**Modular bathless dissolution tester**

**Who and why**
- A firm that rents instruments to tablet makers and contract laboratories. Units move every few months, run day and night and are cleaned by strangers.
- A failed station must not take the whole instrument off hire.

**What it is**
- A bench instrument that stirs tablets in warm liquid to USP 711, apparatus 2 (paddle). There is no water bath.
- Seven stations, with a place for an eighth. Each starts, lifts and stirs independently.

**Testing**
- One-litre vessels: inside 102 mm, outside 107 mm, flange 122 mm, depth 180 mm.
- 30 to 300 rpm, within 4 %.
- Paddle 25 ± 2 mm above the vessel's bottom; shaft within 1 mm of the vessel's axis (ASTM E2503).
- 500 or 900 ml from 20 to 37 °C within 15 minutes, then held within 0.5 °C.
- Temperature read in every vessel, with nothing but the stirrer in the liquid.

**Handling**
- Stirrer up or down within 20 s; at least 150 mm free above the vessel when raised.
- At most 150 N on a hand under a descending stirrer.
- A touch screen that can face the front or either side, and survives a 100 N shove.
- One person swaps a station at the customer's bench in 15 minutes. A station weighs at most 6 kg.
- A spilled vessel must not wet live parts.

**Limits**
- Body within 800 mm wide, 650 mm deep and 1,100 mm high; the screen may reach past the front and sides.
- At most 50 kg.
- 230 V, 1,500 W.

**Business**
- 200 instruments a year.
- Works cost at most €9,000, with tooling written off over three years.

## Design

**What a dissolution run asks for**

The test itself is gentle. I allow 0.1 N m for a paddle at 300 rpm, and the moving head weighs about 1 kg. The hard demands are position (25 ± 2 mm in height, 1 mm off axis), independent stations and hands close to moving shafts. The rental trade adds one more: a station must come off as a unit.

**Seven vessels on an 800 mm bench**

A heated vessel with its guard is 133 mm across. Seven in a row need 931 mm, which is too wide. Two rows of four are only 532 mm wide, but the user then reaches past the front shafts to the rear vessels, and a rear station is trapped behind a front one.

I set the stations round a central tower. Eight bays of 32.5° take 260° and leave 100° at the back for the mains panel. With vessel axes at a radius of 270 mm, neighbours stand 2 × 270 × sin 16.25° = 151 mm apart. The decks end at a radius of 345 mm, so the body is 690 mm wide.

**One motor that lifts and stirs**

The obvious layout has a lift motor in the column and a stir motor in the head. That means fourteen motors and drivers, and a power lead that flexes with every stroke. The cost limit decides for one motor per station, and the price is a clutch in the carriage.

The motor gives 0.0625 N m. A 16 to 48 tooth belt makes that 0.19 N m at a Tr8 x 1.5 lead screw, about 0.18 after losses. Two springs of 13.2 N press a brake plate on the nut's flange. While the nut is held, the turning screw lowers the carriage. At the bottom the plate lands on a stop and lifts off the flange. The nut can descend no further, so it turns with the screw and drives the paddle through a second belt, one to one. In reverse a sprag clutch holds the nut and the carriage climbs.

- Speed: 30 mm/s needs 1,200 rpm at the screw and 3,600 at the motor, which is rated 4,000.
- Force: at a thread friction of 0.2 the screw gives 0.18 N m / 1.0 mm = 180 N, against a 150 N peak for lifting. At 0.1 it could reach about 290 N, so the column's plates are still to be checked at 300 N.
- Holding: the lead angle is 3.8°, below the friction angle of 5.9° at 0.1, so the head stays up without power.

The brake is not a safety clutch, because a paddle resting on a hand keeps the nut held. Going down, the driver therefore allows only 0.6 A, or 0.063 N m. With the head's weight that is 72 to 111 N over the same range of friction, and it is less than the 0.08 N m at which the brake slips.

**Stopping 25 mm above the glass**

The carriage runs on two hardened 8 mm rods with 45 mm ball bushes. The hand force at which the brake slips, 139 N at the shaft, 106 mm out, puts 7.4 N m on each rod: at most 147 MPa, against a yield of about 1,900 MPa.

The lower stop is a slider on the same rods, pinned by a cone-pointed thumb screw in one of 13 countersinks 5 mm apart. A plain clamp could creep unnoticed. If the screw is left loose, the slider falls no more than 1.5 mm below its lowest setting, and the paddle still stands 23.5 mm off the glass.

The stroke from raised to stirring is 325 mm, which leaves the paddle 170 mm above the vessel's rim.

**Heat without a bath**

Each vessel wears a 180 W foil heater on its straight part, in two zones. The 75 W zone lies under the level of 500 ml, so a small fill never has a dry zone switched on. For 900 ml, 0.9 × 4,186 × 17 / 180 = 356 s; for 500 ml on 75 W, 474 s. Seven heaters take 1,260 W. At 1 A for each station the 24 V side needs about 175 W, or 200 W from the mains: 1,460 W together.

A clear jacket guards the heater. Through a viewing window a finger could reach the heater's edge, which may be at 115 °C, so the jacket is closed in front. The view through its clear wall is to be tested.

The thermometer sits inside the stirrer. The shaft is a 9.525 mm stainless 316 tube with a closed tip, and the probe's end reaches about 12 mm under the level of 500 ml. A slip ring at the top of the head brings the signal out.

**A station that lifts off**

An extruded 6063 column holds motor, screw, rods and circuit board, and carries the deck. Two slots in its face pass the carriage's webs and both runs of the stir belt. The column drops on two bullet-nosed dowels, its board plugs into a card-edge socket, and one M5 screw ties its cap to the tower.

Sockets in the floor invite spills. Columns therefore stand on a plinth 3 mm above the tray's rim, so a full tray overflows outward. Each socket has a rubber seal, and its mouth stands 11 mm above the plinth, inside the column.

**A screen arm above the heads**

The arm turns 180° on the tower and carries the screen 424 mm out. Disc springs give friction, and pins in grooves stop both joints. An arm 90 mm lower would keep the tester under a metre, but a head rising beneath it would have to wait, with only 80 mm free above its vessel. The arm therefore stands on a leg and passes 10 mm clear of the cones of fully raised heads. Its neck comes down to the screen outside them.

A 100 N pull along the arm at the tilt axis bends the arm's neck, about 17 by 26 mm, with a lever of 285 mm: 23 MPa, where A356 yields at about 80 MPa as cast. Downward at the screen's middle it puts 44 N m on the 20 mm hollow pivot: 60 MPa, of about 240 MPa for 303 steel.

**Processes for 200 instruments and 1,400 stations**

Base and arm halves are sand cast in A356. A pressure die for a 650 mm tray would be spread over only 600 castings. The deck is needed 1,400 times a year, which pays for a permanent mould. Head shells, jackets, centring rings and screen shells are injection moulded, with draft and even walls. Tower shell, panels and brackets are laser-cut sheet; the column's plates and the carriage are milled; nut, spindle and the stop's bushes are turned.

Motors, screws, rods, bearings, belts, slip rings, heaters, vessels, display and supply are bought.

**Leads that move**

Three thin leads (thermometer, landing probe, speed probe) hang in one loop inside the column. Two of them pass the slot in a groove in the carriage's web. The display lead runs through the hollow pivot, the arm and the hollow tilt axle.

**Assembly and service**

The base gets its feet and the tower's posts, then sockets and seals, then the tower's shell and top. Each drive is stacked on its motor plate and slid into the column from above; head, shaft, deck, heater and jacket follow. Modules drop into their bays, then come the arm, the rear panel, vessels and paddles. Windows in the column's rear wall open to plugs and belt once a module is off. In place, the tower's shell closes them.

**Check against the brief**

- Seven stations, each with its own motor and board to start, lift and stir, and a spare bay: met. A failed station can still stop the others' heating, because on a fault the controller drops the one relay that feeds all heaters. Each module needs a safety relay of its own, besides the solid-state relays that switch its two zones; it isn't in the model yet. An eighth heater would bring the load to 1,640 W, so heating would then have to be staggered.
- 30 to 300 rpm: 90 to 900 rpm at a motor rated 4,000; met. The 4 %: to be tested; toothed belts and an encoder serve it.
- Paddle height: 25 mm nominal, 23.5 mm with the stop loose. The stop has no fine adjustment, so the tolerances of vessel and drive are to be tested.
- Shaft within 1 mm: to be tested, with little to spare. The vessel's play in ring and deck allows 0.44 mm. Tensioning the stir belt turns an eccentric housing, and a full quarter turn shifts the shaft by 0.5 mm along the belt and as much sideways. Together that is too much, so the set screw that locks the housing runs in a short groove, which ends its turn at 45°: 0.44 + 0.38 = 0.82 mm. The other 0.18 mm must cover the glass, the deck's seat and the shaft's lean and run-out. These tolerances are to be added up, and the deck made adjustable if they come to more. Whether the 0.5 mm × sin 45° = 0.35 mm left along the belt tightens a long one is to be tested.
- Warm-up: 6 and 8 minutes before losses; to be tested, as is the 0.5 °C.
- Thermometer inside the stirrer: met. With 500 ml, the error from heat led up the shaft is to be worked out and compared with a reference thermometer.
- Stroke: from the upper bumpers, 334 mm at 30 mm/s and the last 5 mm at the method's speed take 17.8 s at 30 rpm; met.
- Free height: 170 mm, also under the arm: met. A vessel needs 178.5 mm to leave its deck, so the paddle is unscrewed first.
- Hand force: 111 N by calculation at a thread friction of 0.1. A slicker thread or the rotor's momentum would raise it; to be tested. Momentum can press until the brake slips. With springs of 16.5 N that would be at 0.1 N m / 0.62 mm + 10 N = 171 N; with those of 13.2 N it is at 0.08 N m, or 139 N. The 11 N to spare hang on a guessed brake friction, so the force is to be measured.
- Screen: faces front and both sides, and swings over raised heads: met. By calculation the arm's neck holds 100 N along the arm, and the pivot 100 N downward; the swivel's stop and the tilt joint are to be tested. On four feet at a radius of 280 mm, a 100 N shove to the left or forward at the screen's top edge could tip the tester: 100 N × 0.80 m = 80 N m, against roughly 55 to 70 N m from its weight, which lies forward and left of the tower's axis. It therefore stands on seven feet at 300 mm, five of them round the front. The line between two of these is 288 mm from the axis, and the centre of gravity lies about 77 mm toward it with the arm in its worst place: 439 N × 0.211 m = 93 N m. With a rear station out only about 78 N m are left, so a failed station stays in its bay until its replacement is there. The shove is to be tested, with all seven feet touching the bench.
- Station: about 4.5 kg estimated, one screw; the swap time is to be tested.
- Spill: the tray takes about 0.8 litre at once, and its drains and rim shed the rest; to be tested.
- Size: 690 by 570 by 1,080 mm: met.
- Mass: about 45 kg with vessels, by a sum of the parts. That is under 50; to be weighed.
- 230 V, 1,460 W: met at nominal values. Heaters 4 % too strong would pass 1,500 W, so the load is to be measured, and heating staggered if the heaters' tolerance allows that much.
- Cost: not costed. One motor per station and the sand castings serve it; a priced parts list with tooling is needed before release.
- Rental life: not shown. At 300 rpm the slip ring makes 432,000 turns a day, so its rated life decides how often it is replaced. Transport shocks, and cleaning fluid at the column's slots, are to be tested.

One compromise remains: a station cannot stir while it lifts.

design.py (build123d, millimetres) builds the pieces and their assembly, and ends with product, the parts list, where each made piece names the folder of its shop programs. Its other words: bodies: what moves as one, the first standing still; joins: how the copies of a body hold; joints: a tree, each at 0 in the pose drawn; stops: copies that meet at the end of a range; couples: gears, screws, belts and cables; followers: pushed along until they touch; springs: their two ends; cables: drawn only; order: each copy with the way it comes from, and how far; show: about six seconds of the product at work; carries: the load of its use; yearly: how many are made in a year; spec: the ratings, loads, sizes and flows of such a product; drives: what moves each axis; tools: tool points with their payload. Part 1 of 4:

FILE: design.py
"""Modular bathless dissolution tester: a base with a tower of eight bays, seven stirring modules and a touch screen on an arm."""

import math
from functools import cache

from build123d import *


# ---- Layout. A module's frame stands on the floor under its lead screw, with x pointing outward.
BAYS, MODULES, BAY_ANGLE = 8, 7, 32.5
VESSEL_R = 270  # tower axis to vessel axis
SCREW_R = 164  # tower axis to lead screw
REACH = VESSEL_R - SCREW_R
TRAY_Z, DECK_Z, TOP_Z = 35, 245, 796  # floor of the base's tray, and tops of deck and column
SEAT_Z = 45  # tower and columns stand on a plinth above the rim, so that a full tray spills outward
HEAD_Z = 710  # underside of a raised head
HEAD_RISE = [0, -16, -4, 0, 0, 12, 0]
BLADE_TURN = [25, 0, 45, -13, -50, -55, 10]
OVERTRAVEL = 14  # from HEAD_Z up to the bumpers
LEAD_IN = 0.4  # chamfer of seats, bores and shaft ends
TIGHT, SLIP = 0.02, 0.02  # interference of bushes and pins, and play of the rods in their holes
INNER_FIT, OUTER_FIT = 0.01, 0.015  # interference of ball bearings (k5, N7)
GRIP = 0.3  # a rubber sleeve or seal is so much larger than its hole
PITCH = {2.5: 0.45, 3: 0.5, 4: 0.7, 5: 0.8, 6: 1, 8: 1.25}
CLEAR = {2.5: 2.9, 3: 3.4, 4: 4.5, 5: 5.5, 6: 6.6}
SENSOR_D, SENSOR_PITCH, SENSOR_L, SENSOR_GAP, SENSOR_NUT = 5, 0.5, 25, 0.7, (5, 8, 2.5)  # threaded proximity switches, M5 x 0.5

# ---- Base
BASE_R, BASE_LOW, RIM_Z, RIM_WALL = 325, 10, 42, 6
BASE_REAR, BASE_WALL, BASE_DRAFT = 225, 4, 1.5
RING_R, RIB_LOW, RIB_W = 203, 12, 3.5  # ring rib round the socket board
HUB_RIB_R, HUB_RIB_SPAN, HUB_RIB_H = 108, 240, 15  # rib under the tower
PLINTH_R, SEAT_R, SEAT_STOCK = 205, 198, 1.5  # the plinth, and its milled top
FOOT_R, FOOT_ANGLES, FOOT_H = 300, (-130, -65, -32.5, 0, 32.5, 65, 130), 12  # each on a rib; five round the front keep a shove at the screen from tipping the tester
COVER_T, COVER_ANGLES = 1, (-162.5, -97.5, -32.5, 32.5, 97.5, 162.5)
DUCT_AT, DUCT_D, DUCT_WALL, DUCT_SEAT = [(-78, 20), (78, 20)], 35, 3, 43  # cable ways into the tower
DUCT_BORE, DUCT_COLLAR = 28, 5  # their grommets pass the plugs, and stand clear of a wet seat
DRAINS, DRAIN_D = [(-150, 170), (150, 170)], 12
LAMP_Z, LAMP_W, LAMP_H, LAMP_OUT, LAMP_WALL, LAMP_PEG = 25, 32, 30, 10, 2.5, 9
MIRROR_IN, MIRROR_OUT, MIRROR_T, MIRROR_SEAM = 206, 318, 2, 1.5

# ---- Card edge: 15 ways at 3.96 pitch
CARD_Y, CARD_T, CARD_X = -24, 1.6, -11  # the module board's plane, and the middle of its fingers
WAY_PITCH = 3.96
SOCKET_L, SOCKET_W, SOCKET_H, SOCKET_DEPTH, SOCKET_FUNNEL, TAB_L = 67, 9, 27, 10, 2, 61  # its mouth stands 11 above the seat, inside the column
SEAL_GAP, SEAL_LIP, SEAL_T, SEAL_DEPTH = 1.5, 1.5, 2, 3  # the seal between socket and plinth
RING_BOARD_Z, RING_BOARD_IN, RING_BOARD_OUT, RING_BOARD_SPAN, RING_SCREW_R = 29, 115, 197, 280, (120, 191)
CARD_LOW = RING_BOARD_Z + SOCKET_H - SOCKET_DEPTH + 0.5  # the fingers end inside the column's foot
CARD_PLAY, CARD_SCREWS = 0.4, (-35, -25)  # the column's front and rear walls hold the board in line with its socket
MODULE_PLUGS = {"motor": (-22, 179), "heater": (-27.8, 112), "earth": (-40, 126), "thermistor": (-2, 116),  # x and height
                "sensor": (11, 246), "landing": (11, 238), "speed": (11, 230), "home": (11, 215)}
RING_PLUGS = {"mains": (139.3, -134), "bus": (164.6, 133)}  # radius and angle
LAMP_PLUG_R, LAMP_WAY, LAMP_WAY_D, LAMP_WAY_DEPTH = 189, 5, 8, 16

# ---- Tower
TOWER_R, SHELL_T, SHEET_T, SHEET_BEND = 111.5, 1, 1.5, 2  # the shell and the rear panel close the mains in, also with a module taken out
TOWER_WRAP, TOWER_RUN, TOWER_FLANGE = 130, 12, 15  # rolled angle to each side, then a straight and a flange
PLATE_T, POST_D, POST_ANGLES = 6, 12, (-130, 0, 130)
POST_R = TOWER_R - SHELL_T - POST_D / 2
TOWER_H = TOP_Z - PLATE_T - SEAT_Z
SHELL_H = TOWER_H - 1  # the posts alone set the height
WRAP = math.radians(TOWER_WRAP)
PANEL_Y = -TOWER_R * math.cos(WRAP) + TOWER_RUN * math.sin(WRAP) + (SHEET_BEND + SHELL_T) * (1 + math.cos(WRAP))
PANEL_W, PANEL_SCREW_X, PANEL_SCREW_Z, CLINCH_HOLE = 150, 67, (70, 290, 530, 765), 4.2
INLET_AT, RELAY_AT, EARTH_AT, SUPPLY_Z = (-25, 190), (25, 260), (25, 170), 450
SUPPLY_HOLES = [(x, y) for x in (-75, 75) for y in (-25, 25)]
RELAY_HOLES, INLET_HOLES = (-29.8, 29.8), (-20, 20)
VENT_Z, VENT_ROWS, VENT_PITCH = (100, 680), 5, 9
CONTROL_W, CONTROL_L, STANDOFF_H = 112, 130, 15
CONTROL_Y = PANEL_Y - 1 - CONTROL_L / 2
CONTROL_HOLES = [(x, y) for x in (-51, 51) for y in (-60, 40)]
PORTS = {"Ethernet": (-43, 18, 15.5), "USB": (-21.5, 14, 13), "RS-232": (6, 33, 14), "RS-485": (38, 19, 11)}  # place, width, height
PORT_PEGS = {"Ethernet": (11.4, 8.4), "RS-232": (25, 9.1)}  # pitch, and distance from the edge
CONTROL_PLUGS = {"supply": (18, -56), "relay": (-25, -56), "bus": (46, -20), "display": (-2, -30)}
BAY_SCREW_R = 100
TIE_Z = (250, 500)  # screws from shell to posts

# ---- Column
FACE_X, CORNER_R, SEAM = 30, 18, 0.75
REAR_X, FACE_WALL, COLUMN_WALL = -52, 2.5, 1.5
INNER_X, INNER_REAR = FACE_X - FACE_WALL, REAR_X + COLUMN_WALL
SLOT_Y, SLOT_W, SLOT_LOW = 15.5, 6.5, 300
TICK_PITCH, TICKS, TICK_L, TICK_DEPTH = 10, 28, 16, 0.3
PORT_AT, PORT_R = [(-22, -36.5), (-22, 36.5)], 4  # screw ports for cap screws and dowels
RIB_AT, RIB_R = (24.5, 0), 3.25  # a third port stiffens the scale and ties it to the cap
RIB_BACK, CAP_PORTS = RIB_AT[0] - RIB_R, [*PORT_AT, RIB_AT]
SERVICE_Y, SERVICE_W, SERVICE_Z = 3, 46, [(85, 300), (320, 560), (580, 775)]  # windows to plugs, belt, pad and home target, in the rear wall beside the board's guide: the tower closes them in every bay
PLUG_WINDOW_AT, PLUG_WINDOW_SIZE = (-5, 230), (18, 44)  # to the four signal plugs in front of the motor; it passes a finger only, far from the mains
FACE_SCREW_Y = 27
DECK_SCREW_Y, DECK_SCREW_Z, LEAD_Z, LEAD_HOLE = 18, 231, 223, 22
RIVET_HOLE, RIVET_HEAD, RIVET_HEAD_T = 6, 6.9, 0.5  # blind rivet nut M4
CAP_T, CAP_TAB, CAP_CHAMFER = 10, 24, 0.6
CAP_RIM, CAP_POCKET = 3.5, 7

# ---- Drive inside the column
ROD_D, ROD_Y, ROD_SEAT = 8, 29, 6
RODS = [(0, -ROD_Y), (0, ROD_Y)]
MOTOR_PLATE_Z, MOTOR_PLATE_T, ROD_PLATE_Z, ROD_PLATE_T = 258, 10, 295, 8
SCREW_D, SCREW_LEAD, JOURNAL_D = 8, 1.5, 6  # Tr8 x 1.5, left hand: the paddle stirs clockwise, which tightens it on its stud
SCREW_Z = MOTOR_PLATE_Z + MOTOR_PLATE_T  # lower shoulder
SCREW_BUSH, END_FLOAT = (6, 8, 6, 12, 1), 1.5  # the ball bearing below holds the screw both ways; its upper journal floats in a plain bush
RETAINERS = [(0, -10.4), (0, 10.4)]  # two screw heads lap over the bearing's outer ring
E_GROOVE, E_GROOVE_W, E_CLIP_D, E_CLIP_T, JOURNAL_END = 5, 0.74, 11, 0.7, 2  # DIN 6799 5, under its inner ring
BELT_PITCH, BELT_W, SMALL_TEETH, LARGE_TEETH = 2, 6, 16, 48  # GT2
PULLEY_HUB, PULLEY_L = 7, 16
MOTOR_X, MOTOR_W, MOTOR_L, MOTOR_PILOT, MOTOR_SQUARE = -27.1, 42, 60, 22, 31  # NEMA 17 face
MOTOR_HOLES = [(x, y) for x in (-MOTOR_SQUARE / 2, MOTOR_SQUARE / 2) for y in (-MOTOR_SQUARE / 2, MOTOR_SQUARE / 2)]
MOTOR_SINK, MOTOR_SLIDE = 3.5, (-0.7, 2)  # the motor slides in slots to tension its belt
SWITCH_AT, SWITCH, SWITCH_HOLES, TIE_AT = (-29, 5), (18, 30, 10), [(-6, 16), (6, 16)], (-44, -8)
SWITCH_SCREWS = [(SWITCH_AT[0] + x, SWITCH_AT[1] + y) for x, y in SWITCH_HOLES]
TARGET_GAP = 2.5  # left when the bumpers meet; they give 1 under the drive's peak
TARGET_Z = TOP_Z - SWITCH[2] - OVERTRAVEL - TARGET_GAP  # top of the steel screw that trips the home switch before the bumpers meet

# ---- Carriage and clutch
CARRIAGE_Z, CARRIAGE_T = 718, 25
CARRIAGE_TOP = CARRIAGE_Z + CARRIAGE_T
WEB_T, EAR_R, YOKE_R, NOSE_R = 4.5, 11, 20, 17.75
WEB_IN, WEB_OUT = SLOT_Y - WEB_T / 2, SLOT_Y + WEB_T / 2
BUSH_D, BUSH_L, BUSH_SEAT = 15, 45, 23  # LM8LUU
BUSH_Z = CARRIAGE_Z + BUSH_SEAT - BUSH_L
SHAFT_BEARING, CLUTCH_BEARING, SCREW_BEARING = (12, 21, 5), (12, 32, 10), (6, 15, 5)  # 6801, CSK12, 696
SPRAG_RELIEF = (27, CLUTCH_BEARING[2] + 1)  # only the outer ring lies on the seat's floor
LEAD_GROOVE_X, LEAD_GROOVE_W, LEAD_GROOVE_DEPTH = (13, 46), 2.5, 5.5  # takes two leads through the column's slot, one over the other, bedded in silicone
BRAKE_LIFT, BRAKE_T, BRAKE_RECESS, BRAKE_R, BRAKE_CUP = 1, 10, 5, 18, 7  # the ball bushes dip into cups in the brake plate
BRAKE_Z = BUSH_Z - BRAKE_LIFT + BRAKE_CUP - BRAKE_T
SPRING_D, SPRING_WIRE, SPRING_COILS, SPRING_FREE = 19, 1.5, 3, 20.8  # 13.2 N each as fitted: the brake holds 0.08 N m
SPRING_L = CARRIAGE_Z - BRAKE_Z - BRAKE_T
NUT_FLANGE, NUT_FLANGE_T, NUT_BODY, NUT_THREAD_L = 24, 3, 14.5, 20
NUT_Z = BRAKE_Z + BRAKE_RECESS - NUT_FLANGE_T
CLIP_GROOVE, CLIP_W = 11.5, 1.1  # DIN 471 12 x 1
QUILL_D, QUILL_L, QUILL_FLANGE, QUILL_BODY, QUILL_PLAY = 27, 55, 31, 25.6, 0.03
ECCENTRIC = 0.5  # the quill's seat lies off the spindle's axis: turning it tensions the belt
QUILL_TURN, QUILL_GROOVE_W, QUILL_GROOVE_DEPTH = 45, 4.1, 1.5  # its set screw runs in a short groove, which ends the turn
QUILL_FLOOR = (QUILL_D - QUILL_PLAY) / 2 - QUILL_GROOVE_DEPTH
BELT_Z = HEAD_Z + QUILL_L + 6.5
HOUSING_SCREWS, BRACKET_SCREW, LOOP_HOLE = (45, 84), 72, (-27, -8)
LANDING_AT, LANDING_L, LANDING_WELL, MAGNET = (-21.5, 12), 38, (7, 15), (6, 3)  # a probe in the carriage finds a magnet in the locator
BRACKET_X, BRACKET_W, BRACKET_T, BRACKET_BORE, RING_Z, RING_HOLES = 83, 16, 2.5, 10.5, 860, (-9, 9)

# ---- Depth locator
LOCATOR_Z, LOCATOR_T, LOCATOR_W, LOCATOR_X = 351, 14, 42, 37
LOCK_Z, TICK_LOW = LOCATOR_Z + LOCATOR_T / 2, LOCATOR_Z + LOCATOR_T  # the scale is read at the locator's top edge
PRESETS, PRESET_PITCH, POINT_D, DIMPLE_DEPTH = 13, 5, 0.6, 2  # the thumb screw's cone point finds a countersink at each preset height
DIMPLE_D = POINT_D + 2 * DIMPLE_DEPTH
LOCATOR_DROP = 1.5  # a loose locator falls so far below the lowest preset: the paddle stays 23.5 off the glass
GUIDE_D, GUIDE_SEAT, GUIDE_FIT, GUIDE_BORE = 14, 12, 0.06, 8.15  # two long bushes guide it, and stand on the rod plate
GUIDE_L = LOCATOR_Z - LOCATOR_DROP - ROD_PLATE_Z - ROD_PLATE_T
PAD_T, PAD_D, PAD_HOLE = 3, 40, 20
STROKE = BRAKE_Z + BRAKE_LIFT - (LOCATOR_Z + LOCATOR_T + PAD_T)  # from HEAD_Z down to stirring depth

# ---- Head
HEAD_R, HEAD_REAR_HALF, HEAD_WALL, HEAD_DRAFT = 38, 33, 2.5, 1
HEAD_REAR = FACE_X + 3.5 - REACH
LEDGE_H, LEDGE_ANGLE, BRIM_H, BRIM_IN, LIP_H = 52, 18, 7, 5.5, 5
CONE_FOOT, CONE_TOP = (30, 0, 32.5, 32.5, 72), (219, -1, 15.5, 16, 23)  # height, middle, half width, front, rear
CONE_SCREWS, CONE_SEAT = [(-52, -24), (-52, 24)], 65
SHELL_SEAT = 3  # plastic under a screw head
COLLAR_D, COLLAR_L = 20, 8

# ---- Stirrer: USP 711 apparatus 2
SHAFT_D, SHAFT_WALL = 9.525, 1.6
BLADE_Z, BLADE_TOP, BLADE_BOTTOM, BLADE_H, BLADE_T, BLADE_R = 421, 74.5, 42, 19, 4, 41.5
HUB_L, TIP_L, TIP_THREAD, TIP_NECK, TIP_SPIGOT = 40, 12, 10, 2.5, 5
SHAFT_Z, SHAFT_TOP = BLADE_Z + HUB_L + TIP_L, RING_Z - 4
PROBE_D, PROBE_L, WELL_DEPTH, WELL_FUNNEL = 3, 40, 15.5, 1  # the thermometer lies under the level of 500 ml

# ---- Deck, vessel (USP 711, 1 litre) and heater
DECK_R, DECK_RIM, DECK_WALL, DECK_DRAFT, DECK_BORE = 345, 9, 4, 2, 113
DECK_FLANGE_W, DECK_FLANGE_H, DECK_FLANGE_T = 54, 38, 5
VESSEL_BORE, VESSEL_WALL, VESSEL_DEPTH, VESSEL_FLANGE, VESSEL_FLANGE_T = 102, 2.5, 180, 122, 4
CENTRING_D, CENTRING_T = 128, 2
CENTRING_PLAY, CENTRING_MOUTH = 0.4, 1  # the ring's play in the deck, and round the glass at the top of its drafted bore
JACKET_D, JACKET_LOW, JACKET_WALL, JACKET_LUG, JACKET_HOLE = 133, 109, 2.5, 71, 112
JACKET_H = DECK_Z - DECK_RIM - JACKET_LOW
WINDOW_W, HEATER_T, STRAP_H = 53, 2, 6  # the heater's sleeve is open in front, to show the vessel
VESSEL_Z = DECK_Z + CENTRING_T
HEATER_Z = VESSEL_Z + VESSEL_FLANGE_T - VESSEL_DEPTH + VESSEL_BORE / 2  # the heater begins where the round bottom ends
HEATER_H = DECK_Z - DECK_RIM - 0.5 - HEATER_Z
HEATER_GRIP, HEATER_FLARE, CUT_OUT_Z = 0.4, (2, 7), 142  # its sleeve is sprung on to the glass, and opens at the top
HEATER_SCREWS, HEATER_LUG = [(-63.5, -12), (-63.5, 12)], (12, 34, 1.5)  # it hangs from the deck

# ---- Screen arm. Its frame has x along the arm; outlines are (x, z, radius).
ARM_TURN, ARM_HALF, ARM_TIP_HALF, ARM_PARTING, ARM_DRAFT, ARM_BEVEL = -115.75, 13, 11, 10, 1.5, 15
ARM_LOW, TILT_X, TILT_Z, BARREL_R, BARREL_RIGHT = 811, 424, 716, 18, 11
ARM_OUTLINE = [(-28, ARM_LOW, 0), (34, ARM_LOW, 0), (34, 901, 20), (196, 901, 70), (252, 966, 150), (307, 1012, 5), (316, 970, 100), (346, 918, 150), (412, 850, 70), (414, TILT_Z, 0), (434, TILT_Z, 0), (432, 858, 90), (363, 930, 130), (324, 1000, 120), (322, 1085, 4), (272, 1040, 160), (130, 976, 500), (-28, 940, 14)]  # a leg lifts it clear of raised heads
ARM_HOLLOW = [(32, 906, 4), (193, 906, 70), (248, 970, 150), (314, 1025, 6), (312, 1056, 4), (274, 1035, 160), (131, 971, 500), (32, 948, 4)]
ARM_CHANNEL = [(300, 1026), (314.5, 1022), (321, 972), (350, 922), (402, 871), (417.5, 842), (419.5, TILT_Z + 8)]
ARM_SCREWS = [(100, 907), (130, 969.5), (205, 924), (268, 1031), (316.5, 1065), (355, 929), (427, 840), (427, 755)]
HOLLOW_DEPTH, CHANNEL_W, ARM_SCREW_SEAT = 9, 5, 6
PIVOT_D, PIVOT_BORE, PIVOT_FLANGE, PIVOT_BUSH = 20, 10, 62, (20, 23, 16.5, 30, 1.5)
TONGUE_W, TONGUE_T, TONGUE_H, TONGUE_HOLES = 36, 16, 24, (-11.5, 11.5)
BOSS_D, BOSS_L, BOSS_FLANGE, BOSS_FLANGE_T, BOSS_SCREW_R, BOSS_SINK = 36, 56, 86, 8, 36, 1
SWIVEL, SWIVEL_PIN_R, SWIVEL_PIN, SWIVEL_GROOVE_W, GROOVE_DEPTH = (-65, 115), 24, 8, 10, 4
AXLE_BUSH, AXLE_SINK, AXLE_COLLAR, COLLAR_END, AXLE_NECK, AXLE_BORE = (12, 14, 9, 20, 1), 0.7, 34, 15.5, 20, 8
AXLE_HEAD, AXLE_FLATS, AXLE_HOLES = (22, 35), 24, (-7.5, 7.5)
AXLE_SLOT_W, AXLE_SLOT_DEPTH = 5, 11  # lets the cable out behind the display
TILT_RANGE, TILT_PIN_R, TILT_PIN, TILT_GROOVE_W = (-15, 40), 13, 5, 6
NUT_ROOM, NUT_FLOOR, NUT_DEPTH = 27, 2.2, 10.5
PIVOT_SPRING, AXLE_SPRING = (20.4, 40, 1, 1.65), (12.2, 25, 0.9, 1.25)  # DIN 2093 C40 and B25 at half their travel: 876 N and 644 N
PIVOT_SHIM, PIVOT_NUT, AXLE_NUT = (20, 28, 1), (20, 32, 6), (12, 22, 4)  # DIN 988; KM4 and KM1

# ---- Screen: x along the tilt axis from the arm's middle, y up the face, z toward the user
TILT = 6
SCREEN_OUTLINE = [(19, -55, 12), (110, -62, 850), (196, -54, 12), (200, 0, 300), (194, 55, 14), (115, 77, 400), (32, 88, 12), (16, 42, 120), (16, -10, 200)]
FRONT_H, FRONT_BEVEL, REAR_H, SHELL_WALL = 17, 7, 24, 2.5
WINDOW_AT, WINDOW, RECESS, RECESS_DEPTH = (106, 1), (115, 86), (136, 96), 4  # 5.7 inch
DISPLAY_AT, DISPLAY, DISPLAY_T = (108, 1), (144, 104), 13
DISPLAY_Z = FRONT_H - RECESS_DEPTH - SHELL_WALL
DISPLAY_BOX = (84, 56, 9)  # its controller
DISPLAY_LEAD_Z = DISPLAY_Z - DISPLAY_T - DISPLAY_BOX[2] / 2
NAMEPLATE, NAMEPLATE_T = [(41, 52, 2), (168, 52, 1), (109, 67, 300), (49, 75, 3)], 0.5
SHELL_SCREWS = [(30, -41), (186.5, -34), (186.5, 34), (42, 62)]
AXLE_SCREWS = [(sum(AXLE_HEAD) / 2, y) for y in AXLE_HOLES]
BAR_T, BAR_SCREWS = 5, [(x, y) for x in (60, 140) for y in (-18, 18)]
BAR_Z = -AXLE_FLATS / 2 - BAR_T

LOW = (Align.CENTER, Align.CENTER, Align.MIN)
UP, DOWN, OUTWARD, INWARD, LEFT, RIGHT = (0, 0, 1), (0, 0, -1), (1, 0, 0), (-1, 0, 0), (0, 1, 0), (0, -1, 0)


# ================================================================ Features
def tan(degrees):
    return math.tan(math.radians(degrees))


def polar(radius, angle):
    """A point on the floor plan; angles count from the front, toward the right."""
    return radius * math.sin(math.radians(angle)), -radius * math.cos(math.radians(angle))


def bay_angle(i):
    return (i - (BAYS - 1) / 2) * BAY_ANGLE


def bay(i):
    return Rot(0, 0, bay_angle(i) - 90) * Pos(SCREW_R, 0, 0)


def facing(way, *points):
    """Places at these points whose z points that way."""
    return [Location(Plane(point, z_dir=way)) for point in points]


def level(z, points, way=UP):
    return facing(way, *[(x, y, z) for x, y in points])


def outline(corners):
    """A flat outline through corners (x, y, radius)."""
    points, ends = [Vector(x, y) for x, y, _ in corners], []
    with BuildSketch() as flat:
        with BuildLine():
            for before, corner, after, (*_, radius) in zip(points[-1:] + points, points, points[1:] + points[:1], corners):
                back, on = (before - corner).normalized(), (after - corner).normalized()
                length = radius / tan(back.get_angle(on) / 2)
                ends.append((corner + back * length, corner + on * length))
                if radius:
                    TangentArc(*ends[-1], tangent=-back)
            for (_, start), (end, _) in zip(ends, ends[1:] + ends[:1]):
                Line(start, end)
        make_face()
    return flat.sketch


def both_sides(corners):
    """Corners listed from front to rear on the +y side, and their mirror images."""
    return corners + [(x, -y, radius) for x, y, radius in corners[::-1]]


def slab(flat, z0, z1, mode=Mode.ADD, taper=0):
    """Extrudes an outline from z0 to z1; with a taper it narrows toward z1."""
    face = (Pos(0, 0, z0) * flat).faces()[0]
    face = face if face.normal_at().Z * (z1 - z0) > 0 else -face
    extrude(face, amount=abs(z1 - z0), taper=taper, mode=mode)


def disc(d, z0, z1, at=((0, 0),), mode=Mode.ADD, taper=0):
    """Round bosses from z0 to z1; with a taper they narrow toward z1."""
    with Locations(*level(z0, at, UP if z1 > z0 else DOWN)):
        if taper:
            Cone(d / 2, d / 2 - abs(z1 - z0) * tan(taper), abs(z1 - z0), align=LOW, mode=mode)
        else:
            Cylinder(d / 2, abs(z1 - z0), align=LOW, mode=mode)


def turned(points):
    """A solid of revolution about z through points (diameter, z)."""
    with BuildPart() as part:
        with BuildSketch(Plane.XZ):
            Polygon(*[(d / 2, z) for d, z in points], align=None)
        revolve(axis=Axis.Z)
    return part.part


def holes(places, d, depth, lead=0):
    """Holes that go in against each place's z, with a 45 degree lead-in or countersink."""
    mouth = [(d + 2 * lead, 0.5), (d + 2 * lead, 0), (d, -lead)] if lead else [(d, 0.5)]
    cutter = turned([(0, -depth), (0, 0.5), *mouth, (d, -depth)])
    with Locations(*places):
        add(cutter, mode=Mode.SUBTRACT)


def pilot_depth(size, depth):
    return depth + math.ceil(3 * PITCH[size])


def tapped(places, size, depth):
    """Blind metric threads with their tap drill."""
    holes(places, size, depth)
    holes(places, size - PITCH[size], pilot_depth(size, depth))


def countersunk(places, size, depth):
    """For ISO 10642 heads."""
    holes(places, CLEAR[size], depth, lead=(2.24 * size - CLEAR[size]) / 2)


def break_ends(part, size=LEAD_IN):
    """Chamfers the round edges of both end faces."""
    ends = part.faces().filter_by(Plane.XY).group_by(Axis.Z)
    chamfer((ends[0] + ends[-1]).edges().filter_by(GeomType.CIRCLE), size)


def cast_pocket(face, z0, z1, draft):
    """The sand that forms a pocket, with round corners and a filleted floor."""
    rounded = Face(face.outer_wire().offset_2d(-3).offset_2d(3))
    with BuildPart() as pocket:
        slab(rounded, z0, z1, taper=draft)
        fillet(pocket.faces().sort_by(Axis.Z)[-1 if z1 > z0 else 0].edges(), 2)
    return pocket.part


def groove_ends(radius, play, angle, swing):
    """Where the groove ends for a stop pin that swings so far from this angle."""
    spare = math.degrees(play / 2 / radius)
    return angle + swing[0] + spare, angle + swing[1] - spare


def arc_groove(radius, width, start, end):
    with BuildSketch() as flat:
        with BuildLine(mode=Mode.PRIVATE) as way:
            CenterArc((0, 0), radius, start, end - start)
        SlotArc(way.edge(), width)
    return flat.sketch


def sector(inner, outer, start, end):
    """A part of a ring between two plan angles."""
    with BuildSketch() as flat:
        with BuildLine():
            ThreePointArc(*[polar(outer, a) for a in (start, (start + end) / 2, end)])
            Line(polar(outer, end), polar(inner, end))
            ThreePointArc(*[polar(inner, a) for a in (end, (start + end) / 2, start)])
            Line(polar(inner, start), polar(outer, start))
        make_face()
    return flat.sketch


def pad(length, width, radius, at=(0, 0)):
    with BuildSketch() as flat:
        with Locations(at):
            RectangleRounded(length, width, radius)
    return flat.sketch


def in_bays(points, count=BAYS):
    """Plan points of a module, repeated for each bay."""
    return [tuple((bay(i) * Pos(x, y)).position)[:2] for i in range(count) for x, y in points]


# ================================================================ Base unit
FEET = [polar(FOOT_R, a) for a in FOOT_ANGLES]
COVER_SCREWS = [polar(RING_R, a) for a in COVER_ANGLES]
POSTS = [polar(POST_R, a) for a in POST_ANGLES]
DOWELS = in_bays(PORT_AT)
RING_SCREWS = [polar(radius, bay_angle(i)) for radius in RING_SCREW_R for i in range(BAYS)]
BAY_SCREWS = [polar(BAY_SCREW_R, bay_angle(i)) for i in range(BAYS)]
STANDOFFS = [(x, CONTROL_Y + y) for x, y in CONTROL_HOLES]
LAMPS = [Location(Plane((*polar(BASE_R, bay_angle(i)), LAMP_Z), x_dir=(*polar(1, bay_angle(i) + 90), 0), z_dir=(*polar(1, bay_angle(i)), 0))) for i in range(BAYS)]
LAMP_WAYS = [polar(RING_R, bay_angle(i) + LAMP_WAY) for i in range(BAYS)]
CEILING_Z = SEAT_Z - BASE_WALL
DOWEL_D, DOWEL_L, DOWEL_SEAT = 4, 24, 8  # they lead a module before its card edge meets the socket
DOWEL_NOSE, DOWEL_FUNNEL = 4, 1  # bullet noses and countersinks catch it 2 off its place
POST_BOSS_Z, HUB_RIB_Z = CEILING_Z - 5, CEILING_Z - HUB_RIB_H


def base_outline(inset=0):
    with BuildSketch() as flat:
        Circle(BASE_R - inset)
        with Locations((0, BASE_REAR - inset)):
            Rectangle(3 * BASE_R, BASE_R, align=(Align.CENTER, Align.MIN), mode=Mode.SUBTRACT)
        fillet(flat.vertices().group_by(Axis.Y)[-1], 40 - inset)
    return flat.sketch


def round_socket(gap):
    return pad(SOCKET_L + 2 * gap, SOCKET_W + 2 * gap, 1.5 + gap)


def socket_window():
    return Pos(CARD_X, CARD_Y) * round_socket(SEAL_GAP)


@cache
def base_casting():
    """A tray with a raised rim round a plinth, parted at the tray's floor."""
    with BuildPart() as base:
        slab(base_outline(), TRAY_Z, BASE_LOW, taper=BASE_DRAFT)
        slab(base_outline(), TRAY_Z, RIM_Z, taper=BASE_DRAFT)
        slab(base_outline(RIM_WALL - 0.5), RIM_Z, TRAY_Z, Mode.SUBTRACT, 3)
        fillet(base.faces().sort_by(Axis.Z)[-1].edges(), 1.5)
        disc(2 * PLINTH_R, TRAY_Z, SEAT_Z, taper=3)
        fillet(base.faces().sort_by(Axis.Z)[-1].edges(), 3)
        slab(base_outline(RIM_WALL - 1.5), BASE_LOW, RIB_LOW, Mode.SUBTRACT, 3)
        with BuildSketch(mode=Mode.PRIVATE) as bays:
            add(base_outline(RIM_WALL - 1))
            Circle(RING_R + RIB_W / 2, mode=Mode.SUBTRACT)
            with PolarLocations((BASE_R + RING_R) / 2, BAYS + 1, -90 - BAYS / 2 * BAY_ANGLE, (BAYS + 1) * BAY_ANGLE):
                Rectangle(BASE_R - RING_R + 4, RIB_W, mode=Mode.SUBTRACT)
            Circle(RING_R - RIB_W / 2)
            with Locations(*FEET):
                Circle(8, mode=Mode.SUBTRACT)
            with Locations(*COVER_SCREWS):
                Circle(5, mode=Mode.SUBTRACT)
        *under_tray, under_plinth = bays.sketch.faces().sort_by(SortBy.AREA)
        for face in under_tray:
            add(cast_pocket(face, RIB_LOW, TRAY_Z - BASE_WALL, BASE_DRAFT), mode=Mode.SUBTRACT)
        add(cast_pocket(under_plinth, RIB_LOW, CEILING_Z, BASE_DRAFT), mode=Mode.SUBTRACT)
        slab(sector(HUB_RIB_R - 2.5, HUB_RIB_R + 2.5, -HUB_RIB_SPAN / 2, HUB_RIB_SPAN / 2), CEILING_Z, HUB_RIB_Z, taper=BASE_DRAFT)
        disc(16, CEILING_Z, POST_BOSS_Z, POSTS, taper=2)
        disc(9, CEILING_Z, RING_BOARD_Z, RING_SCREWS, taper=2)
        disc(11, CEILING_Z, POST_BOSS_Z - 2, DOWELS + STANDOFFS, taper=2)
    return base.part


def make_base():
    with BuildPart() as base:
        add(base_casting())
        for i in range(BAYS):
            slab(bay(i) * socket_window(), SEAT_Z + 1, CEILING_Z - 1, Mode.SUBTRACT)
        holes(level(SEAT_Z, DOWELS), DOWEL_D - TIGHT, SEAT_Z - POST_BOSS_Z + 3)
        holes(level(SEAT_Z, POSTS), CLEAR[6], SEAT_Z - HUB_RIB_Z)
        holes(level(HUB_RIB_Z, POSTS, DOWN), 12, POST_BOSS_Z - HUB_RIB_Z)
        holes(level(SEAT_Z, STANDOFFS), 3, SEAT_Z - POST_BOSS_Z + 3)
        holes(level(FOOT_H, FEET, DOWN), 8, TRAY_Z - FOOT_H + 1)
        tapped(level(RIB_LOW, COVER_SCREWS, DOWN), 4, 9)
        tapped(level(RING_BOARD_Z, RING_SCREWS, DOWN), 3, 8)
        holes(LAMPS, LAMP_PEG, RIM_WALL + 2)
        holes(level(RIB_LOW, LAMP_WAYS, DOWN), LAMP_WAY_D, LAMP_WAY_DEPTH)
        holes(level(SEAT_Z, DUCT_AT), DUCT_D, BASE_WALL + 1)
        holes(level(CEILING_Z, DUCT_AT, DOWN), DUCT_SEAT, BASE_WALL - DUCT_WALL)
        holes(level(TRAY_Z, DRAINS), DRAIN_D, BASE_WALL + 1)
    return base.part


def make_socket_seal():  # shuts the gap between a socket and its window
    with BuildPart() as seal:
        slab(round_socket(SEAL_GAP + SEAL_LIP), 0, SEAL_T, taper=2)
        slab(round_socket(SEAL_GAP + GRIP / 2), 0, -SEAL_DEPTH, taper=2)
        slab(round_socket(-GRIP / 2), -SEAL_DEPTH, SEAL_T, Mode.SUBTRACT)
    return seal.part


def make_base_cover():  # keeps fingers from the mains on the socket board
    with BuildPart() as cover:
        with BuildSketch():
            Circle(RING_R + 7)
            with Locations((0, BASE_REAR - RIM_WALL)):
                Rectangle(2 * RING_R, RING_R, align=(Align.CENTER, Align.MIN), mode=Mode.SUBTRACT)
            with Locations(*COVER_SCREWS):
                Circle(CLEAR[4] / 2, mode=Mode.SUBTRACT)
        extrude(amount=COVER_T)
    return cover.part


def make_mirror():  # shows the vessels from below
    with BuildPart() as mirror_plate:
        slab(sector(MIRROR_IN, MIRROR_OUT, 0, BAYS / 2 * BAY_ANGLE - 3), 0, MIRROR_T)
    return mirror_plate.part


def make_indicator():  # a clear block on the rim; its peg holds the bay's lamp
    with BuildPart() as block:
        slab(pad(LAMP_W, LAMP_H, 5), 0, LAMP_OUT, taper=3)
        fillet(block.faces().sort_by(Axis.Z)[-1].edges(), 2)
        slab(pad(LAMP_W - 2 * LAMP_WALL, LAMP_H - 2 * LAMP_WALL, 2.5), 0, LAMP_OUT - LAMP_WALL, Mode.SUBTRACT, 3)
        disc(LAMP_PEG + 1.5, LAMP_OUT - LAMP_WALL, 0, taper=2)
        disc(LAMP_PEG - 0.1, 0, -RIM_WALL, taper=0.6)
        disc(5.2, -RIM_WALL, LAMP_OUT - LAMP_WALL - 1, mode=Mode.SUBTRACT, taper=0.6)
    return block.part


def make_socket_board():  # joins the eight bay sockets
    with BuildPart() as board:
        with BuildSketch() as flat:
            add(sector(RING_BOARD_IN, RING_BOARD_OUT, -RING_BOARD_SPAN / 2, RING_BOARD_SPAN / 2))
            with Locations(*RING_SCREWS):
                Circle(1.6, mode=Mode.SUBTRACT)
        extrude(amount=CARD_T)
    return board.part


def make_controller_board():
    with BuildPart() as board:
        with BuildSketch():
            Rectangle(CONTROL_W, CONTROL_L)
            with Locations(*CONTROL_HOLES):
                Circle(1.6, mode=Mode.SUBTRACT)
            for port, (pitch, inset) in PORT_PEGS.items():
                with Locations((PORTS[port][0], CONTROL_L / 2 - inset)), GridLocations(pitch, 0, 2, 1):
                    Circle(1.6, mode=Mode.SUBTRACT)
        extrude(amount=CARD_T)
    return board.part


def tower_edge(inset):
    """The right half of the tower's section: the end of the roll, of the straight, of the bend and of the flange."""
    out, along = Vector(*polar(1, TOWER_WRAP)), Vector(*polar(1, TOWER_WRAP + 90))
    rolled = out * (TOWER_R - inset)
    centre = out * (TOWER_R - SHELL_T - SHEET_BEND) + along * TOWER_RUN
    bent = centre + Vector(0, SHEET_BEND + SHELL_T - inset)
    return rolled, rolled + along * TOWER_RUN, bent, bent - Vector(TOWER_FLANGE, 0)


PANEL_SCREWS = [(x, z) for x in (-PANEL_SCREW_X, PANEL_SCREW_X) for z in PANEL_SCREW_Z]
CLINCHES = facing(LEFT, *[(x, PANEL_Y, z - SEAT_Z) for x, z in PANEL_SCREWS])
TIES = [place for a in POST_ANGLES for place in facing((*polar(1, a), 0), *[(*polar(TOWER_R, a), z) for z in TIE_Z])]


def make_tower_shell():
    with BuildPart() as shell:
        with BuildSketch():
            with BuildLine():
                for inset in (0, SHELL_T):
                    rolled, run, bent, end = tower_edge(inset)
                    RadiusArc((0, inset - TOWER_R), rolled, inset - TOWER_R)
                    Line(rolled, run)
                    RadiusArc(run, bent, inset - SHEET_BEND - SHELL_T)
                    Line(bent, end)
                Line(tower_edge(0)[-1], tower_edge(SHELL_T)[-1])
                mirror(about=Plane.YZ)
            make_face()
        extrude(amount=SHELL_H, dir=UP)
        holes(CLINCHES, CLINCH_HOLE, 2 * SHELL_T)
        holes(TIES, CLEAR[4], 2 * SHELL_T)
    return shell.part


POST_HOLES = facing(RIGHT, *[(0, -POST_D / 2, z) for z in TIE_Z])


def make_tower_post():
    with BuildPart() as post:
        disc(POST_D, 0, TOWER_H)
        tapped(level(TOWER_H, [(0, 0)]) + level(0, [(0, 0)], DOWN), 6, 16)
        holes(POST_HOLES, 4, POST_D + 1)
    return post.part


BOSS_SCREWS = [polar(BOSS_SCREW_R, a) for a in (60, 180, 300)]


def make_tower_plate():
    with BuildPart() as plate:
        with BuildSketch():
            Circle(TOWER_R)
            with Locations((0, PANEL_Y + SHEET_T)):
                Rectangle(2 * TOWER_R, TOWER_R, align=(Align.CENTER, Align.MIN), mode=Mode.SUBTRACT)
            Circle(BOSS_D / 2 + 0.2, mode=Mode.SUBTRACT)
        extrude(amount=PLATE_T)
        holes(level(PLATE_T, BAY_SCREWS + BOSS_SCREWS), 5, PLATE_T)
        holes(level(PLATE_T, POSTS), CLEAR[6], PLATE_T)
    return plate.part


SUPPLY_SCREWS = [(y, SUPPLY_Z - x) for x, y in SUPPLY_HOLES]
RELAY_SCREWS = [(RELAY_AT[0], RELAY_AT[1] + y) for y in RELAY_HOLES]
INLET_SCREWS = [(INLET_AT[0] + x, INLET_AT[1]) for x in INLET_HOLES]
CONTROL_Z = SEAT_Z + STANDOFF_H


def make_rear_panel():  # drawn flat as seen from inside, y up from the floor
    with BuildPart() as panel:
        with BuildSketch():
            with Locations((0, SEAT_Z + TOWER_H / 2)):
                RectangleRounded(PANEL_W, TOWER_H - 1, 2)
            with Locations(*PANEL_SCREWS, *RELAY_SCREWS, *INLET_SCREWS):
                Circle(CLEAR[3] / 2, mode=Mode.SUBTRACT)
            with Locations(EARTH_AT, *SUPPLY_SCREWS):
                Circle(CLEAR[4] / 2, mode=Mode.SUBTRACT)
            with Locations(INLET_AT):  # IEC 60320 C14 with switch and fuse
                RectangleRounded(27.5, 47.5, 2, mode=Mode.SUBTRACT)
            for x, width, height in PORTS.values():
                with Locations((x, CONTROL_Z + CARD_T - 1 + height / 2)):
                    RectangleRounded(width, height, 1, mode=Mode.SUBTRACT)
            with Locations(*[(x, z + k * VENT_PITCH) for x in (-27, 27) for z in VENT_Z for k in range(VENT_ROWS)]):
                SlotOverall(44, 3, mode=Mode.SUBTRACT)
        extrude(amount=SHEET_T)
    return panel.part


# ================================================================ Column
def half_width(x, inset=0):
    """Half the width of a module's wedge at x."""
    return (SCREW_R + x) * tan(BAY_ANGLE / 2) - (SEAM + inset) / math.cos(math.radians(BAY_ANGLE / 2))


def column_corners(grow=0):
    front, rear = FACE_X + grow, REAR_X - grow
    return both_sides([(front, half_width(front, -grow), CORNER_R + grow), (rear, half_width(rear, -grow), 4 + grow)])


@cache
def column_section():
    with BuildSketch() as flat:
        add(outline(column_corners()))
        add(outline(both_sides([(INNER_X, half_width(INNER_X, COLUMN_WALL), CORNER_R - 2), (INNER_REAR, half_width(INNER_REAR, COLUMN_WALL), 2.4)])), mode=Mode.SUBTRACT)
        with Locations(*PORT_AT):
            Circle(PORT_R - 0.3)
        with Locations(RIB_AT):
            Circle(RIB_R)
            Rectangle(FACE_X - RIB_AT[0], 2 * RIB_R, align=(Align.MIN, Align.CENTER))
        with Locations(*CAP_PORTS):
            Circle((4 - PITCH[4]) / 2, mode=Mode.SUBTRACT)
        with Locations((INNER_REAR, CARD_Y - 1.8), (INNER_REAR, CARD_Y + 1.8)):  # guide for the board's edge
            Rectangle(COLUMN_WALL + 3, COLUMN_WALL, align=(Align.CENTER, Align.CENTER))
        add(outline(column_corners()), mode=Mode.INTERSECT)
    return flat.sketch


COLUMN_H = TOP_Z - SEAT_Z
FACE_SCREWS = [(y, MOTOR_PLATE_Z + MOTOR_PLATE_T / 2) for y in (-FACE_SCREW_Y, FACE_SCREW_Y)]
RIB_SCREW = (0, ROD_PLATE_Z + ROD_PLATE_T / 2)
DECK_SCREWS = [(-DECK_SCREW_Y, DECK_SCREW_Z), (DECK_SCREW_Y, DECK_SCREW_Z)]
DIMPLES = [(0, LOCK_Z + k * PRESET_PITCH) for k in range(PRESETS)]
PORT_DEPTH, DOWEL_DEPTH, RIB_DEPTH, BLANK_LIFT = 12, 18, FACE_X - RIB_BACK + 0.5, 0.5


def on_face(points):
    return facing(OUTWARD, *[(FACE_X, y, z - SEAT_Z) for y, z in points])


def column_length(foot):
    slab(column_section(), foot, COLUMN_H)
    holes(level(COLUMN_H, CAP_PORTS), 4, PORT_DEPTH)
    holes(level(foot, PORT_AT, DOWN), DOWEL_D + 0.1, DOWEL_DEPTH, DOWEL_FUNNEL)


def make_blank_column():  # closes the spare bay, and hangs from its cap
    with BuildPart() as column:
        column_length(BLANK_LIFT)
    return column.part


def on_side(y, x, z, width, height):
    """A window in a side wall, where the next module hides it."""
    return Plane.XZ.offset(-y) * pad(width, height, WINDOW_CORNER, (x, z - SEAT_Z))


SIDE_OUT, SIDE_IN, WINDOW_CORNER = 50, 31, 4.5
SERVICE_WINDOWS = [Plane.YZ.offset(REAR_X) * pad(SERVICE_W, high - low, WINDOW_CORNER, (SERVICE_Y, (low + high) / 2 - SEAT_Z)) for low, high in SERVICE_Z]
PLUG_WINDOW = on_side(SIDE_OUT, *PLUG_WINDOW_AT, *PLUG_WINDOW_SIZE)
DRIVER_WINDOW = on_side(-SIDE_OUT, sum(CARD_SCREWS) / 2, FACE_SCREWS[0][1], 20, 10)  # to the board's screws


def make_column():
    with BuildPart() as column:
        column_length(0)
        with BuildSketch(Plane.YZ.offset(FACE_X)):  # two slots, open at the top
            with Locations((-SLOT_Y, COLUMN_H), (SLOT_Y, COLUMN_H)):
                SlotOverall(2 * (TOP_Z - SLOT_LOW), SLOT_W, rotation=90)
        extrude(amount=-2 * FACE_WALL, mode=Mode.SUBTRACT)
        with BuildSketch(Plane.YZ.offset(FACE_X)):  # depth scale
            with Locations(*[(0, TICK_LOW - SEAT_Z + k * TICK_PITCH) for k in range(TICKS)]):
                SlotOverall(TICK_L, 1)
        extrude(amount=-TICK_DEPTH, mode=Mode.SUBTRACT)
        holes(on_face(FACE_SCREWS), CLEAR[4], 2 * FACE_WALL)
        holes(on_face([RIB_SCREW]), CLEAR[4], RIB_DEPTH)
        with Locations(*on_face(DIMPLES)):
            add(turned([(0, -DIMPLE_D / 2), (DIMPLE_D + 1, 0.5), (0, 0.5)]), mode=Mode.SUBTRACT)
        holes(on_face(DECK_SCREWS), RIVET_HOLE, 2 * FACE_WALL)
        holes(on_face(DECK_SCREWS), RIVET_HEAD + 0.1, RIVET_HEAD_T)
        holes(on_face([(0, LEAD_Z)]), LEAD_HOLE, RIB_DEPTH)
        for window in SERVICE_WINDOWS:
            extrude(window, amount=2 * COLUMN_WALL, dir=OUTWARD, mode=Mode.SUBTRACT)
        extrude(PLUG_WINDOW, amount=SIDE_OUT - SIDE_IN, dir=RIGHT, mode=Mode.SUBTRACT)
        extrude(DRIVER_WINDOW, amount=SIDE_OUT - SIDE_IN, dir=LEFT, mode=Mode.SUBTRACT)
    return column.part


CAP_SCREW = (BAY_SCREW_R - SCREW_R, 0)


def cap_pockets():
    """Between the rim, the seats and the screws."""
    front, back = FACE_X - CAP_RIM, BUMPER_D / 2
    corners = [(front, 6, 3.2), (front, half_width(front, CAP_RIM), 13), (back, half_width(back, CAP_RIM), 3.2), (back, 6, 3.2)]
    return [outline(corners), outline(both_sides(corners)[len(corners):]), pad(28, 44, 3.2, (-23.5, -8))]


def make_column_cap():
    with BuildPart() as cap:
        front, rear = column_corners()[:2]
        tab = CAP_SCREW[0] - 10
        slab(outline(both_sides([front, rear, (REAR_X, CAP_TAB / 2, 6), (tab, CAP_TAB / 2, 8)])), 0, CAP_T)
        chamfer(cap.faces().sort_by(Axis.Z)[-1].edges(), CAP_CHAMFER)
        for pocket in cap_pockets():
            slab(pocket, 0, CAP_POCKET, Mode.SUBTRACT)
        holes(level(0, [(0, 0)], DOWN), SCREW_BUSH[1], SCREW_BUSH[2], LEAD_IN)
        holes(level(0, RODS, DOWN), ROD_D + SLIP, ROD_SEAT, LEAD_IN)
        tapped(level(0, SWITCH_SCREWS, DOWN), 3, 5)
        tapped(level(0, [TIE_AT], DOWN), 4, 5.5)
        countersunk(level(CAP_T, CAP_PORTS), 4, CAP_T)
        countersunk(level(CAP_T, [CAP_SCREW]), 5, CAP_T)
    return cap.part


def plate_front(notch):
    """Corners of a plate's front, with a notch for the rib."""
    return [(notch, 6, 5.2), (INNER_X, 6, 0.8), (INNER_X, 31.5, 2), (18, 39, 8)]


PLATE_SIDE = -CARD_Y - CARD_T / 2
MOTOR_SCREWS = [(MOTOR_X + x, y) for x, y in MOTOR_HOLES]


def motor_slot(at, width):
    with BuildSketch() as flat:
        with Locations((at[0] + sum(MOTOR_SLIDE) / 2, at[1])):
            SlotCenterToCenter(MOTOR_SLIDE[1] - MOTOR_SLIDE[0], width)
    return flat.sketch


def make_motor_plate():
    with BuildPart() as plate:
        slab(outline(both_sides([*plate_front(RIB_BACK - 0.5), (-9, 39, 6), (-13, PLATE_SIDE, 6), (-47.5, PLATE_SIDE, 4)])), 0, MOTOR_PLATE_T)
        holes(level(MOTOR_PLATE_T, [(0, 0)]), SCREW_BEARING[1] - OUTER_FIT, SCREW_BEARING[2], LEAD_IN)
        holes(level(MOTOR_PLATE_T, [(0, 0)]), 12, MOTOR_PLATE_T)
        holes(level(MOTOR_PLATE_T, RETAINERS), 4, MOTOR_PLATE_T)
        holes(level(MOTOR_PLATE_T, RODS), ROD_D + SLIP, ROD_SEAT, LEAD_IN)
        slab(motor_slot((MOTOR_X, 0), MOTOR_PILOT + 0.1), 0, MOTOR_PLATE_T, Mode.SUBTRACT)
        for at in MOTOR_SCREWS:
            slab(motor_slot(at, CLEAR[3]), 0, MOTOR_PLATE_T, Mode.SUBTRACT)
            slab(motor_slot(at, 6), MOTOR_PLATE_T - MOTOR_SINK, MOTOR_PLATE_T, Mode.SUBTRACT)
        tapped(facing(OUTWARD, *[(INNER_X, y, MOTOR_PLATE_T / 2) for y in (-FACE_SCREW_Y, FACE_SCREW_Y)]), 4, 11)
        tapped(facing(RIGHT, *[(x, -PLATE_SIDE, MOTOR_PLATE_T / 2) for x in CARD_SCREWS]), 3, 7.5)
    return plate.part


def make_rod_plate():  # steadies the rods, and is the locator's lower stop
    with BuildPart() as plate:
        slab(outline(both_sides([*plate_front(RIB_BACK), (-12, 39, 10)])), 0, ROD_PLATE_T)
        holes(level(ROD_PLATE_T, [(0, 0)]), SCREW_D + 2, ROD_PLATE_T)
        holes(level(ROD_PLATE_T, RODS), ROD_D + SLIP, ROD_PLATE_T, LEAD_IN)
        tapped(facing(OUTWARD, (RIB_BACK, 0, ROD_PLATE_T / 2)), 4, 9)
    return plate.part


BUMPER_D, BUMPER_BORE, BUMPER_L = 14, 7.8, TOP_Z - CARRIAGE_TOP - OVERTRAVEL  # 92 Shore A: the pair bears 150 N/mm


def make_bumper():
    return make_ring(BUMPER_BORE, BUMPER_D, BUMPER_L)


CARD_SCREW_AT = [(-x, MOTOR_PLATE_Z + MOTOR_PLATE_T / 2 - CARD_LOW) for x in CARD_SCREWS]
CARD_FRONT, CARD_REAR = INNER_X - CARD_PLAY, INNER_REAR + CARD_PLAY
CARD_SHOULDER, CARD_NECK, CARD_TOP = SOCKET_DEPTH + 1, MOTOR_PLATE_Z - 1 - CARD_LOW, SCREW_Z + 2 - CARD_LOW
CARD_OUTLINE = [(-CARD_X - TAB_L / 2, 0), (-CARD_X + TAB_L / 2, 0), (-CARD_X + TAB_L / 2, CARD_SHOULDER), (-CARD_REAR, CARD_SHOULDER), (-CARD_REAR, CARD_TOP), (20, CARD_TOP), (20, CARD_NECK), (-CARD_FRONT, CARD_NECK), (-CARD_FRONT, CARD_SHOULDER), (-CARD_X - TAB_L / 2, CARD_SHOULDER)]

def make_module_board():  # x runs inward, y up from the card edge
    with BuildPart() as board:
        slab(outline([(x, y, 1) for x, y in CARD_OUTLINE]), 0, CARD_T)
        holes(level(CARD_T, CARD_SCREW_AT), 3.2, CARD_T)
    return board.part


# ================================================================ Carriage, clutch and locator
EAR = [(EAR_R, ROD_Y + EAR_R, EAR_R - 1), (-EAR_R, ROD_Y + EAR_R, EAR_R - 1)]
CARRIAGE_WINDOWS, NUT_WAY = [(20, 38), (51, 66)], 18.5
LOOP_D, QUILL_AT = 10, (REACH, ECCENTRIC)
QUILL_CLAMP = facing(OUTWARD, (REACH + NOSE_R, ECCENTRIC, CARRIAGE_T / 2))


def carriage_window(start, end):
    return pad(end - start, 2 * WEB_IN, 5.5, ((start + end) / 2, 0))


def lead_groove():
    start, end = LEAD_GROOVE_X
    with BuildSketch() as flat:
        with Locations(((start + end) / 2, -SLOT_Y)):
            SlotCenterToCenter(end - start, LEAD_GROOVE_W)
    return flat.sketch


def make_carriage():  # two webs reach through the column's slots
    with BuildPart() as carriage:
        slab(outline(both_sides([(REACH + NOSE_R, WEB_OUT, NOSE_R - 0.5), (EAR_R + 3, WEB_OUT, 5.5), *EAR, (-EAR_R - 3, WEB_OUT, 5.5), (-35, WEB_OUT - 2, 8)])), 0, CARRIAGE_T)
        for window in CARRIAGE_WINDOWS:
            slab(carriage_window(*window), 0, CARRIAGE_T, Mode.SUBTRACT)
        top = level(CARRIAGE_T, [(0, 0)])
        holes(top, CLUTCH_BEARING[1] - 1.5 * TIGHT, CLUTCH_BEARING[2], LEAD_IN)
        holes(top, *SPRAG_RELIEF)
        holes(top, NUT_WAY, CARRIAGE_T)
        slab(lead_groove(), CARRIAGE_T, CARRIAGE_T - LEAD_GROOVE_DEPTH, Mode.SUBTRACT)
        holes(level(0, [(0, 0)], DOWN), SHAFT_BEARING[1] - OUTER_FIT, SHAFT_BEARING[2], LEAD_IN)
        holes(level(CARRIAGE_T, [QUILL_AT]), QUILL_D, CARRIAGE_T, LEAD_IN)
        holes(QUILL_CLAMP, 4, NOSE_R)
        holes(level(CARRIAGE_T, [LANDING_AT]), *LANDING_WELL)
        holes(level(CARRIAGE_T, [LANDING_AT]), SENSOR_D, CARRIAGE_T)
        holes(level(0, RODS, DOWN), BUSH_D - TIGHT, BUSH_SEAT, LEAD_IN)
        holes(level(0, RODS, DOWN), ROD_D + 1, CARRIAGE_T)
        holes(level(CARRIAGE_T, [LOOP_HOLE]) + level(0, [LOOP_HOLE], DOWN), LOOP_D, CARRIAGE_T / 2 + 1, LEAD_IN)
        tapped(level(CARRIAGE_T, [SWITCH_AT]), 5, 15)
        tapped(level(CARRIAGE_T, [(BRACKET_SCREW, 0)]), 4, 9)
        tapped(level(0, [(x, 0) for x in HOUSING_SCREWS], DOWN), 3, 9)
    return carriage.part


NUT_L = BELT_Z + 5.5 - NUT_Z


def make_clutch_nut():  # Tr8 x 1.5 left hand inside; the brake plate bears on its flange
    with BuildPart() as nut:
        disc(NUT_FLANGE, 0, NUT_FLANGE_T)
        disc(NUT_BODY, 0, CARRIAGE_Z - NUT_Z)
        disc(SHAFT_BEARING[0], 0, NUT_L)
        disc(SHAFT_BEARING[0] + INNER_FIT, 0, CARRIAGE_TOP - NUT_Z)
        break_ends(nut)
        circlip_groove(CARRIAGE_TOP - NUT_Z)
        holes(level(NUT_L, [(0, 0)]), SCREW_D + 0.5, NUT_L - NUT_THREAD_L)
        holes(level(0, [(0, 0)], DOWN), SCREW_D, NUT_THREAD_L + 1)
    return nut.part


def circlip_groove(z):
    add(turned([(CLIP_GROOVE, z), (CLIP_GROOVE + 2, z), (CLIP_GROOVE + 2, z + CLIP_W), (CLIP_GROOVE, z + CLIP_W)]), mode=Mode.SUBTRACT)
